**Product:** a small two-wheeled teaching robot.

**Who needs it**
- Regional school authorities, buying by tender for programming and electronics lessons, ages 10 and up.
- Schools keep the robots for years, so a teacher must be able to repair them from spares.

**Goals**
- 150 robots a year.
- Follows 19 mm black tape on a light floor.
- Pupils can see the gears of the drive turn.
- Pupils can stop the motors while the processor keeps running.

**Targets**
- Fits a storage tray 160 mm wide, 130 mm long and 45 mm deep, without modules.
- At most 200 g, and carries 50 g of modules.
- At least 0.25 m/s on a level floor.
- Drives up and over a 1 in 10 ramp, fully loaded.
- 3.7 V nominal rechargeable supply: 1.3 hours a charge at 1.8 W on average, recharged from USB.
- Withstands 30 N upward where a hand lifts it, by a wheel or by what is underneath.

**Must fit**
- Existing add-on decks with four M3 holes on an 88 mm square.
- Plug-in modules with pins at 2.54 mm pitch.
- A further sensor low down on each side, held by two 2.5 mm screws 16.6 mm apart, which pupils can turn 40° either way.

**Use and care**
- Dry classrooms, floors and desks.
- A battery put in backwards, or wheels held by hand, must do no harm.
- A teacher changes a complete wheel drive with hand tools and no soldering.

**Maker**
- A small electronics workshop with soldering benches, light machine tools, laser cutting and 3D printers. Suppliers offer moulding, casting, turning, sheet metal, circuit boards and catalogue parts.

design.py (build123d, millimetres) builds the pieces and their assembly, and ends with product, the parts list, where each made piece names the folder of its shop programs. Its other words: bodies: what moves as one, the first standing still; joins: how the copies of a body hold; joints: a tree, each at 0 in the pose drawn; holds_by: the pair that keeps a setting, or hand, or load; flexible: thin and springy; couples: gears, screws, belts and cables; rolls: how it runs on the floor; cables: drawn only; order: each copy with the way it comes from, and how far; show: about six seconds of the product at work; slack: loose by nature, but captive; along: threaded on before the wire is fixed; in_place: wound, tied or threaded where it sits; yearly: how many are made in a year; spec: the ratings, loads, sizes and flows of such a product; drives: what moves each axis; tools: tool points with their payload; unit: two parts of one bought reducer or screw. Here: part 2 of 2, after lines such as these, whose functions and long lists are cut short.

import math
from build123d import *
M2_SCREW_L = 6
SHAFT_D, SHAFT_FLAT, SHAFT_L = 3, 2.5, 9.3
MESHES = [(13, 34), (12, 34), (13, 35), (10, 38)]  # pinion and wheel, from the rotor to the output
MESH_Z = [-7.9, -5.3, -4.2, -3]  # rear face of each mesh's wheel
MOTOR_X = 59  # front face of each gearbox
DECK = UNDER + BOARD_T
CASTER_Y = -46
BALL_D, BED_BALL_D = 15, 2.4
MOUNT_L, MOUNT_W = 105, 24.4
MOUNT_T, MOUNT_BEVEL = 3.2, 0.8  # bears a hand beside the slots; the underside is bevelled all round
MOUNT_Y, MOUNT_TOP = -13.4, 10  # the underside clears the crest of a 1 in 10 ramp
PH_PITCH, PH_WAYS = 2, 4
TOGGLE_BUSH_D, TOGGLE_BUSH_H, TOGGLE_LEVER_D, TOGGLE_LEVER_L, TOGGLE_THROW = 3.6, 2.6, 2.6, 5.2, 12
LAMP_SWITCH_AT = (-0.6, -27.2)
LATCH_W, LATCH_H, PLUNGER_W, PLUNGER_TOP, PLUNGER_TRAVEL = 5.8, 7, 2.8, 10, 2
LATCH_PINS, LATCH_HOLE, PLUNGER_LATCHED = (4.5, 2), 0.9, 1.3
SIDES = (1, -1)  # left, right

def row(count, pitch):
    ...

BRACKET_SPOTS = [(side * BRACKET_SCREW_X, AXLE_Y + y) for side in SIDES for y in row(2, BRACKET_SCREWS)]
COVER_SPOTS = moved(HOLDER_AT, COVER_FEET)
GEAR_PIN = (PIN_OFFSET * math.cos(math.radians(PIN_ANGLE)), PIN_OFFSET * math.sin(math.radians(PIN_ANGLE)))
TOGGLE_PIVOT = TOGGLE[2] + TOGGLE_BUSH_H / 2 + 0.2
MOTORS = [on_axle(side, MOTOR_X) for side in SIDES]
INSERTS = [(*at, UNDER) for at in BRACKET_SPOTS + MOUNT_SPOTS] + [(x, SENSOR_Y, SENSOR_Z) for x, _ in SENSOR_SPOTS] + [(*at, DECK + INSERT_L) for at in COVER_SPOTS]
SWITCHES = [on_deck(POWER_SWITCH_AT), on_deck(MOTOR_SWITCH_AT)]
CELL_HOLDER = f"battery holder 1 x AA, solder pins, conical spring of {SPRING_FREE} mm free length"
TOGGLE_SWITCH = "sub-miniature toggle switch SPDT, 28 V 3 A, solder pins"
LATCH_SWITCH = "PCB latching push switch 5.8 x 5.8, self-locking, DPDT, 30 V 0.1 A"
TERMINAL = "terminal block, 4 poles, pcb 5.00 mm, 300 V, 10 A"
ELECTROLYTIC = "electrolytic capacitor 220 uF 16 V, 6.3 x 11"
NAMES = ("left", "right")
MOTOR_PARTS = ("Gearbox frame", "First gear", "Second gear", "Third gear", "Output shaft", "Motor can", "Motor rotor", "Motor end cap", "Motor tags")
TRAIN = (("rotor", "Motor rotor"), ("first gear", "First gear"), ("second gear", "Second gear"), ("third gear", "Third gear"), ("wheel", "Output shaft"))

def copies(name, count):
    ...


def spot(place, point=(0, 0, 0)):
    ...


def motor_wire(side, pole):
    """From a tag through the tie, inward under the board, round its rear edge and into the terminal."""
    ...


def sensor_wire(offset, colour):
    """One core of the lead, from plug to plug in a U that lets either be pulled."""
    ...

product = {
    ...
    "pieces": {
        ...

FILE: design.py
        "Lead socket": {"bought": "JST PH socket S4B-PH-K, 4 ways, side entry, 2 A", "material": "pa66", "finish": "white plastic", "grams": 0.3},
        "Lead plug": {"bought": "JST PH plug PHR-4, keyed, 2 A", "material": "pa66", "finish": "white plastic", "grams": 0.2},
        "Holder tray": {"bought": CELL_HOLDER, "material": "PP", "finish": "#0c0c30 plastic", "grams": 2.6},
        "Holder contacts": {"bought": CELL_HOLDER, "material": "spring steel, nickel plated", "finish": "nickel", "grams": 0.5, "flexible": True},
        "Cell": {"bought": "lithium-ion cell 14500, 3.7 V 0.8 Ah, 3 A", "material": "steel", "finish": "#c4c4c4 plastic", "grams": 20},
        "Cell cover": {"folder": "cell_cover", "material": "PETG", "finish": "#4a1888 plastic"},
        "Cover screw": {"bought": f"ISO7045 M2x{M2_SCREW_L}"},
        "Toggle body": {"bought": TOGGLE_SWITCH, "material": "pa66", "finish": "#b01414 plastic", "grams": 0.6},
        "Toggle frame": {"bought": TOGGLE_SWITCH, "material": "brass", "finish": "brass", "grams": 0.28},
        "Toggle lever": {"bought": TOGGLE_SWITCH, "material": "brass", "finish": "brass", "grams": 0.2},
        "Latch body": {"bought": LATCH_SWITCH, "material": "pa66", "finish": "#34303c plastic", "grams": 0.35},
        "Latch plunger": {"bought": LATCH_SWITCH, "material": "pom", "finish": "white plastic", "grams": 0.08},
        "Terminal housing": {"bought": TERMINAL, "material": "pa66", "finish": "#0c62b4 plastic", "grams": 1.1},
        "Terminal clamps": {"bought": TERMINAL, "material": "brass, tinned", "finish": "tin", "grams": 2.4},
        "Trimmer": {"bought": "cermet trimmer potentiometer 10k, multi-turn", "material": "pbt", "finish": "#1414b4 plastic", "grams": 0.7},
        "Capacitor sleeve": {"bought": ELECTROLYTIC, "material": "pvc", "finish": "black plastic", "grams": 0.1},
        "Capacitor can": {"bought": ELECTROLYTIC, "material": "aluminium", "finish": "aluminium", "grams": 0.5},
    },
    "bodies": {
        "frame": ["Main board-1"],
        **{f"{name} wheel": [f"Output shaft-{k}", f"Wheel hub-{k}", f"Tyre-{k}"] for k, name in enumerate(NAMES, 1)},
        **{f"{name} {body}": [f"{piece}-{k}"] for k, name in enumerate(NAMES, 1) for body, piece in TRAIN[:-1]},
        "caster ball": ["Caster ball-1"],
        "power lever": ["Toggle lever-1"],
        "motor lever": ["Toggle lever-2"],
        "lamp plunger": ["Latch plunger-1"],
    },
    "joins": [
        *[[f"Motor pad-{k}", f"Motor bracket-{k}", "glue"] for k in (1, 2)],  # by its own adhesive
        *[[f"Cable tie-{k}", f"Motor bracket-{k}", "tie"] for k in (1, 2)],
        *[[f"Wheel hub-{k}", f"Output shaft-{k}", "press"] for k in (1, 2)],
        *[[f"Insert-{k}", piece, "press"] for k, piece in enumerate(["Motor bracket-1"] * 2 + ["Motor bracket-2"] * 2 + ["Sensor mount-1"] * 4 + ["Cell cover-1"] * 2, 1)],  # pressed in hot
        *[[f"Motor capacitor-{k}", f"Motor tags-{k}", "solder"] for k in (1, 2)],
        *[[f"Lead plug-{k}", f"Lead socket-{k}", "press"] for k in (1, 2)],  # held by its contacts and friction lock, and pulled by hand
        *[[part, "Main board-1", "solder"] for part in ("Holder contacts-1", "Toggle frame-1", "Toggle frame-2", "Latch body-1", "Terminal clamps-1", "Trimmer-1", "Capacitor can-1", "Lead socket-2")],
        *[[part, "Sensor board-1", "solder"] for part in (*copies("Emitter", 2), *copies("Phototransistor", 2), "Lead socket-1")],
        ["Cell-1", "Holder tray-1", "snap"],
    ],
    "joints": [
        *[{"name": f"{name} wheel", "type": "hinge", "on": "frame", "moves": f"{name} wheel", "at": spot(motor), "axis": [1, 0, 0]} for name, motor in zip(NAMES, MOTORS)],
        *[{"name": f"{name} {body}", "type": "hinge", "on": "frame", "moves": f"{name} {body}", "at": spot(motor, (*(GEAR_PIN if stage % 2 else (0, 0)), MESH_Z[stage])), "axis": [1, 0, 0]}
          for name, motor in zip(NAMES, MOTORS) for stage, (body, _) in enumerate(TRAIN[:-1])],
        {"name": "caster ball", "type": "ball", "slack": True, "on": "frame", "moves": "caster ball", "at": [0, CASTER_Y, BALL_D / 2], "axis": [1, 0, 0]},
        *[{"name": f"{name} switch", "type": "hinge", "on": "frame", "moves": f"{name} lever", "at": spot(place, (0, 0, TOGGLE_PIVOT)), "axis": [1, 0, 0],
           "range": [0, 2 * TOGGLE_THROW], "holds_by": [f"Toggle frame-{k}", f"Toggle lever-{k}"]} for k, (name, place) in enumerate(zip(("power", "motor"), SWITCHES), 1)],
        {"name": "lamp switch", "type": "slide", "on": "frame", "moves": "lamp plunger", "at": [*LAMP_SWITCH_AT, DECK + LATCH_H], "axis": [0, 0, -1],
         "range": [0, PLUNGER_TRAVEL], "holds_by": ["Latch body-1", "Latch plunger-1"]},
    ],
    "couples": [
        {"follows": f"{name} {TRAIN[mesh][0]}", "drive": f"{name} {TRAIN[mesh + 1][0]}", "ratio": -MESHES[mesh][1] / MESHES[mesh][0],
         "between": [f"{TRAIN[mesh][1]}-{k}", f"{TRAIN[mesh + 1][1]}-{k}"], "unit": True}
        for k, name in enumerate(NAMES, 1) for mesh in (3, 2, 1, 0)
    ],
    # Shunt and bridge leave 3.6 V of the 5.1 V when they run free (170 rpm, 0.28 m/s), and 3.2 V when they stall (0.053 N m).
    "drives": [{"joint": f"{name} wheel", "by": [f"Motor can-{k}", f"Motor rotor-{k}"], "rated": 0.012, "peak": 0.053, "speed": 1020, "brake": False} for k, name in enumerate(NAMES, 1)],
    "rolls": {"along": [0, -1, 0], "wheels": [["left wheel", "Tyre-1"], ["right wheel", "Tyre-2"], ["caster ball.turn", "Caster ball-1"]]},
    "tools": [{"on": "Main board-1", "at": [0, 0, DECK], "payload_kg": 0.05}],
    # Rails: VBAT, 3.7 V, 2 A lasting and 2.8 A for a second, from the cell through its fuse, reverse-polarity transistors and protection.
    #   VBUS, 5 V, 0.5 A from USB. It charges the cell at 0.25 A while the robot is off, and feeds the logic in the cell's place while it is on.
    #   VSW, the cell or VBUS behind the power switch: switched off, the robot only charges.
    #   +5V, 0.5 A from the logic converter on VSW: 0.37 A for processor, bridge logic, lamps and sensors at their most, and 0.13 A for modules.
    #   VMOT, 5.1 V, 0.8 A from the motor converter and its 220 uF, behind the motor switch, which is the stop: bridge, servo header and both outlets.
    #     That converter runs on the cell alone, only while the robot is on, and takes 1.6 A at most, so that more load lowers VMOT and not +5V.
    # Stall cut-out: a mean of over 0.29 A in the bridge disables it, after 1 s with both wheels held and 3 s with one; it tries again after 3.4 s.
    # Left motor, 0.37 A stalled: L293D channels 3 and 4 (0.6 A), the terminal's two left poles, a red and a black wire of 0.14 mm2.
    # Right motor, 0.37 A stalled: L293D channels 1 and 2, the terminal's two right poles, a red and a black wire of 0.14 mm2.
    # Floor sensors, 30 mA: analogue inputs 0 and 1, the four-core lead with its two keyed plugs. There is no brake, encoder or fan.
    "cables": [
        *[motor_wire(side, pole) for side in SIDES for pole in (0, 1)],
        *[sensor_wire(offset, colour) for offset, colour in zip(row(PH_WAYS, PH_PITCH), ("red", "yellow", "white", "black"))],
    ],
    "order": [
        {"put": ["Main board-1"]},
        {"put": ["Lead socket-2"], "from": [0, 0, -1], "travel": 10},
        {"put": ["Trimmer-1"], "from": [0, 0, 1], "travel": 20},
        {"put": ["Latch body-1", "Latch plunger-1"], "from": [0, 0, 1], "travel": 20},
        {"put": ["Terminal housing-1", "Terminal clamps-1"], "from": [0, 0, 1], "travel": 20},
        {"put": ["Capacitor sleeve-1", "Capacitor can-1"], "from": [0, 0, 1], "travel": 20},
        *[{"put": [f"Toggle body-{k}", f"Toggle frame-{k}", f"Toggle lever-{k}"], "from": [0, 0, 1], "travel": 20} for k in (1, 2)],
        {"put": ["Holder tray-1", "Holder contacts-1"], "from": [0, 0, 1], "travel": 20},
        *[step for k, (name, side) in enumerate(zip(NAMES, SIDES), 1) for step in (
            {"group": f"{name} drive", "steps": [
                {"put": [f"Motor bracket-{k}"]},
                {"put": [f"Insert-{2 * k - 1}", f"Insert-{2 * k}"], "from": [0, 0, 1], "travel": 10},
                {"put": [f"Motor pad-{k}"], "from": [0, 0, 1], "travel": 15},
                {"group": f"{name} motor", "steps": [
                    {"put": [f"{part}-{k}" for part in MOTOR_PARTS]},
                    {"put": [f"Wheel hub-{k}", f"Tyre-{k}"], "from": [side, 0, 0], "travel": 15},  # with the motor's back supported
                    {"put": [f"Motor capacitor-{k}"], "from": [-side, 0, 0], "travel": 10}]},
                {"put": [f"@{name} motor"], "from": [0, 0, 1], "travel": 20},
                {"put": [f"Cable tie-{k}"], "in_place": "tied"}]},
            {"put": [f"@{name} drive"], "from": [0, 0, -1], "travel": 20},
            {"put": [f"Bracket screw-{2 * k - 1}", f"Bracket screw-{2 * k}"], "from": [0, 0, 1], "travel": 25})],
        {"put": ["Caster shell-1", "Caster cup-1", "Caster ball bed-1", "Caster ball-1"], "from": [0, 0, -1], "travel": 20},
        {"put": copies("Caster screw", 2), "from": [0, 0, 1], "travel": 25},
        {"put": copies("Caster nut", 2), "from": [0, 0, -1], "travel": 25},
        {"group": "line sensor", "steps": [
            {"put": ["Sensor board-1"]},
            {"put": [*copies("Emitter", 2), *copies("Phototransistor", 2)], "from": [0, 0, -1], "travel": 10},
            {"put": ["Lead socket-1"], "from": [0, 0, 1], "travel": 10},
            {"group": "sensor bar", "steps": [{"put": ["Sensor mount-1"]}, {"put": copies("Insert", len(INSERTS))[len(BRACKET_SPOTS):-len(COVER_SPOTS)], "from": [0, 0, 1], "travel": 20}]},
            {"put": ["@sensor bar"], "from": [0, 0, -1], "travel": 25},
            {"put": copies("Sensor screw", 2), "from": [0, 0, 1], "travel": 20},
            {"put": ["Lead plug-1"], "from": [0, 1, 0], "travel": 10}]},
        {"put": ["@line sensor"], "from": [0, 0, -1], "travel": 25},
        {"put": copies("Mount screw", 2), "from": [0, 0, 1], "travel": 25},
        {"put": ["Lead plug-2"], "from": [0, 1, 0], "travel": 6},
        {"put": ["Cell-1"], "from": [0, 0, 1], "travel": 25},
        {"group": "cell cover", "steps": [
            {"put": ["Cell cover-1"]},
            {"put": copies("Insert", len(INSERTS))[-len(COVER_SPOTS):], "from": [0, 0, -1], "travel": 10}]},
        {"put": ["@cell cover"], "from": [0, 0, 1], "travel": 25},
        {"put": copies("Cover screw", 2), "from": [0, 0, -1], "travel": 25},
    ],
    "show": [
        {"move": {"power switch": 2 * TOGGLE_THROW, "motor switch": 2 * TOGGLE_THROW, "lamp switch": PLUNGER_TRAVEL}, "seconds": 0.6},
        {"move": {"lamp switch": PLUNGER_LATCHED}, "seconds": 0.2},
        {"light": True, "seconds": 0.3},
        {"move": {"roll": 250}, "seconds": 2.5},
        {"move": {"roll": 0}, "seconds": 2.5},
    ],
    "spec": {"grams": 171, "size": [2 * (MOTOR_X + SHAFT_L), None, None], "volts": 3.7, "watts": 1.8, "run_hours": 1.3,
             "loads": [{"on": "Sensor mount-1", "newtons": 30, "way": [0, 0, 1], "at": [MOUNT_L / 2 - 2, MOUNT_Y, MOUNT_TOP - MOUNT_T]}]},  # a hand that lifts it by the bar
}
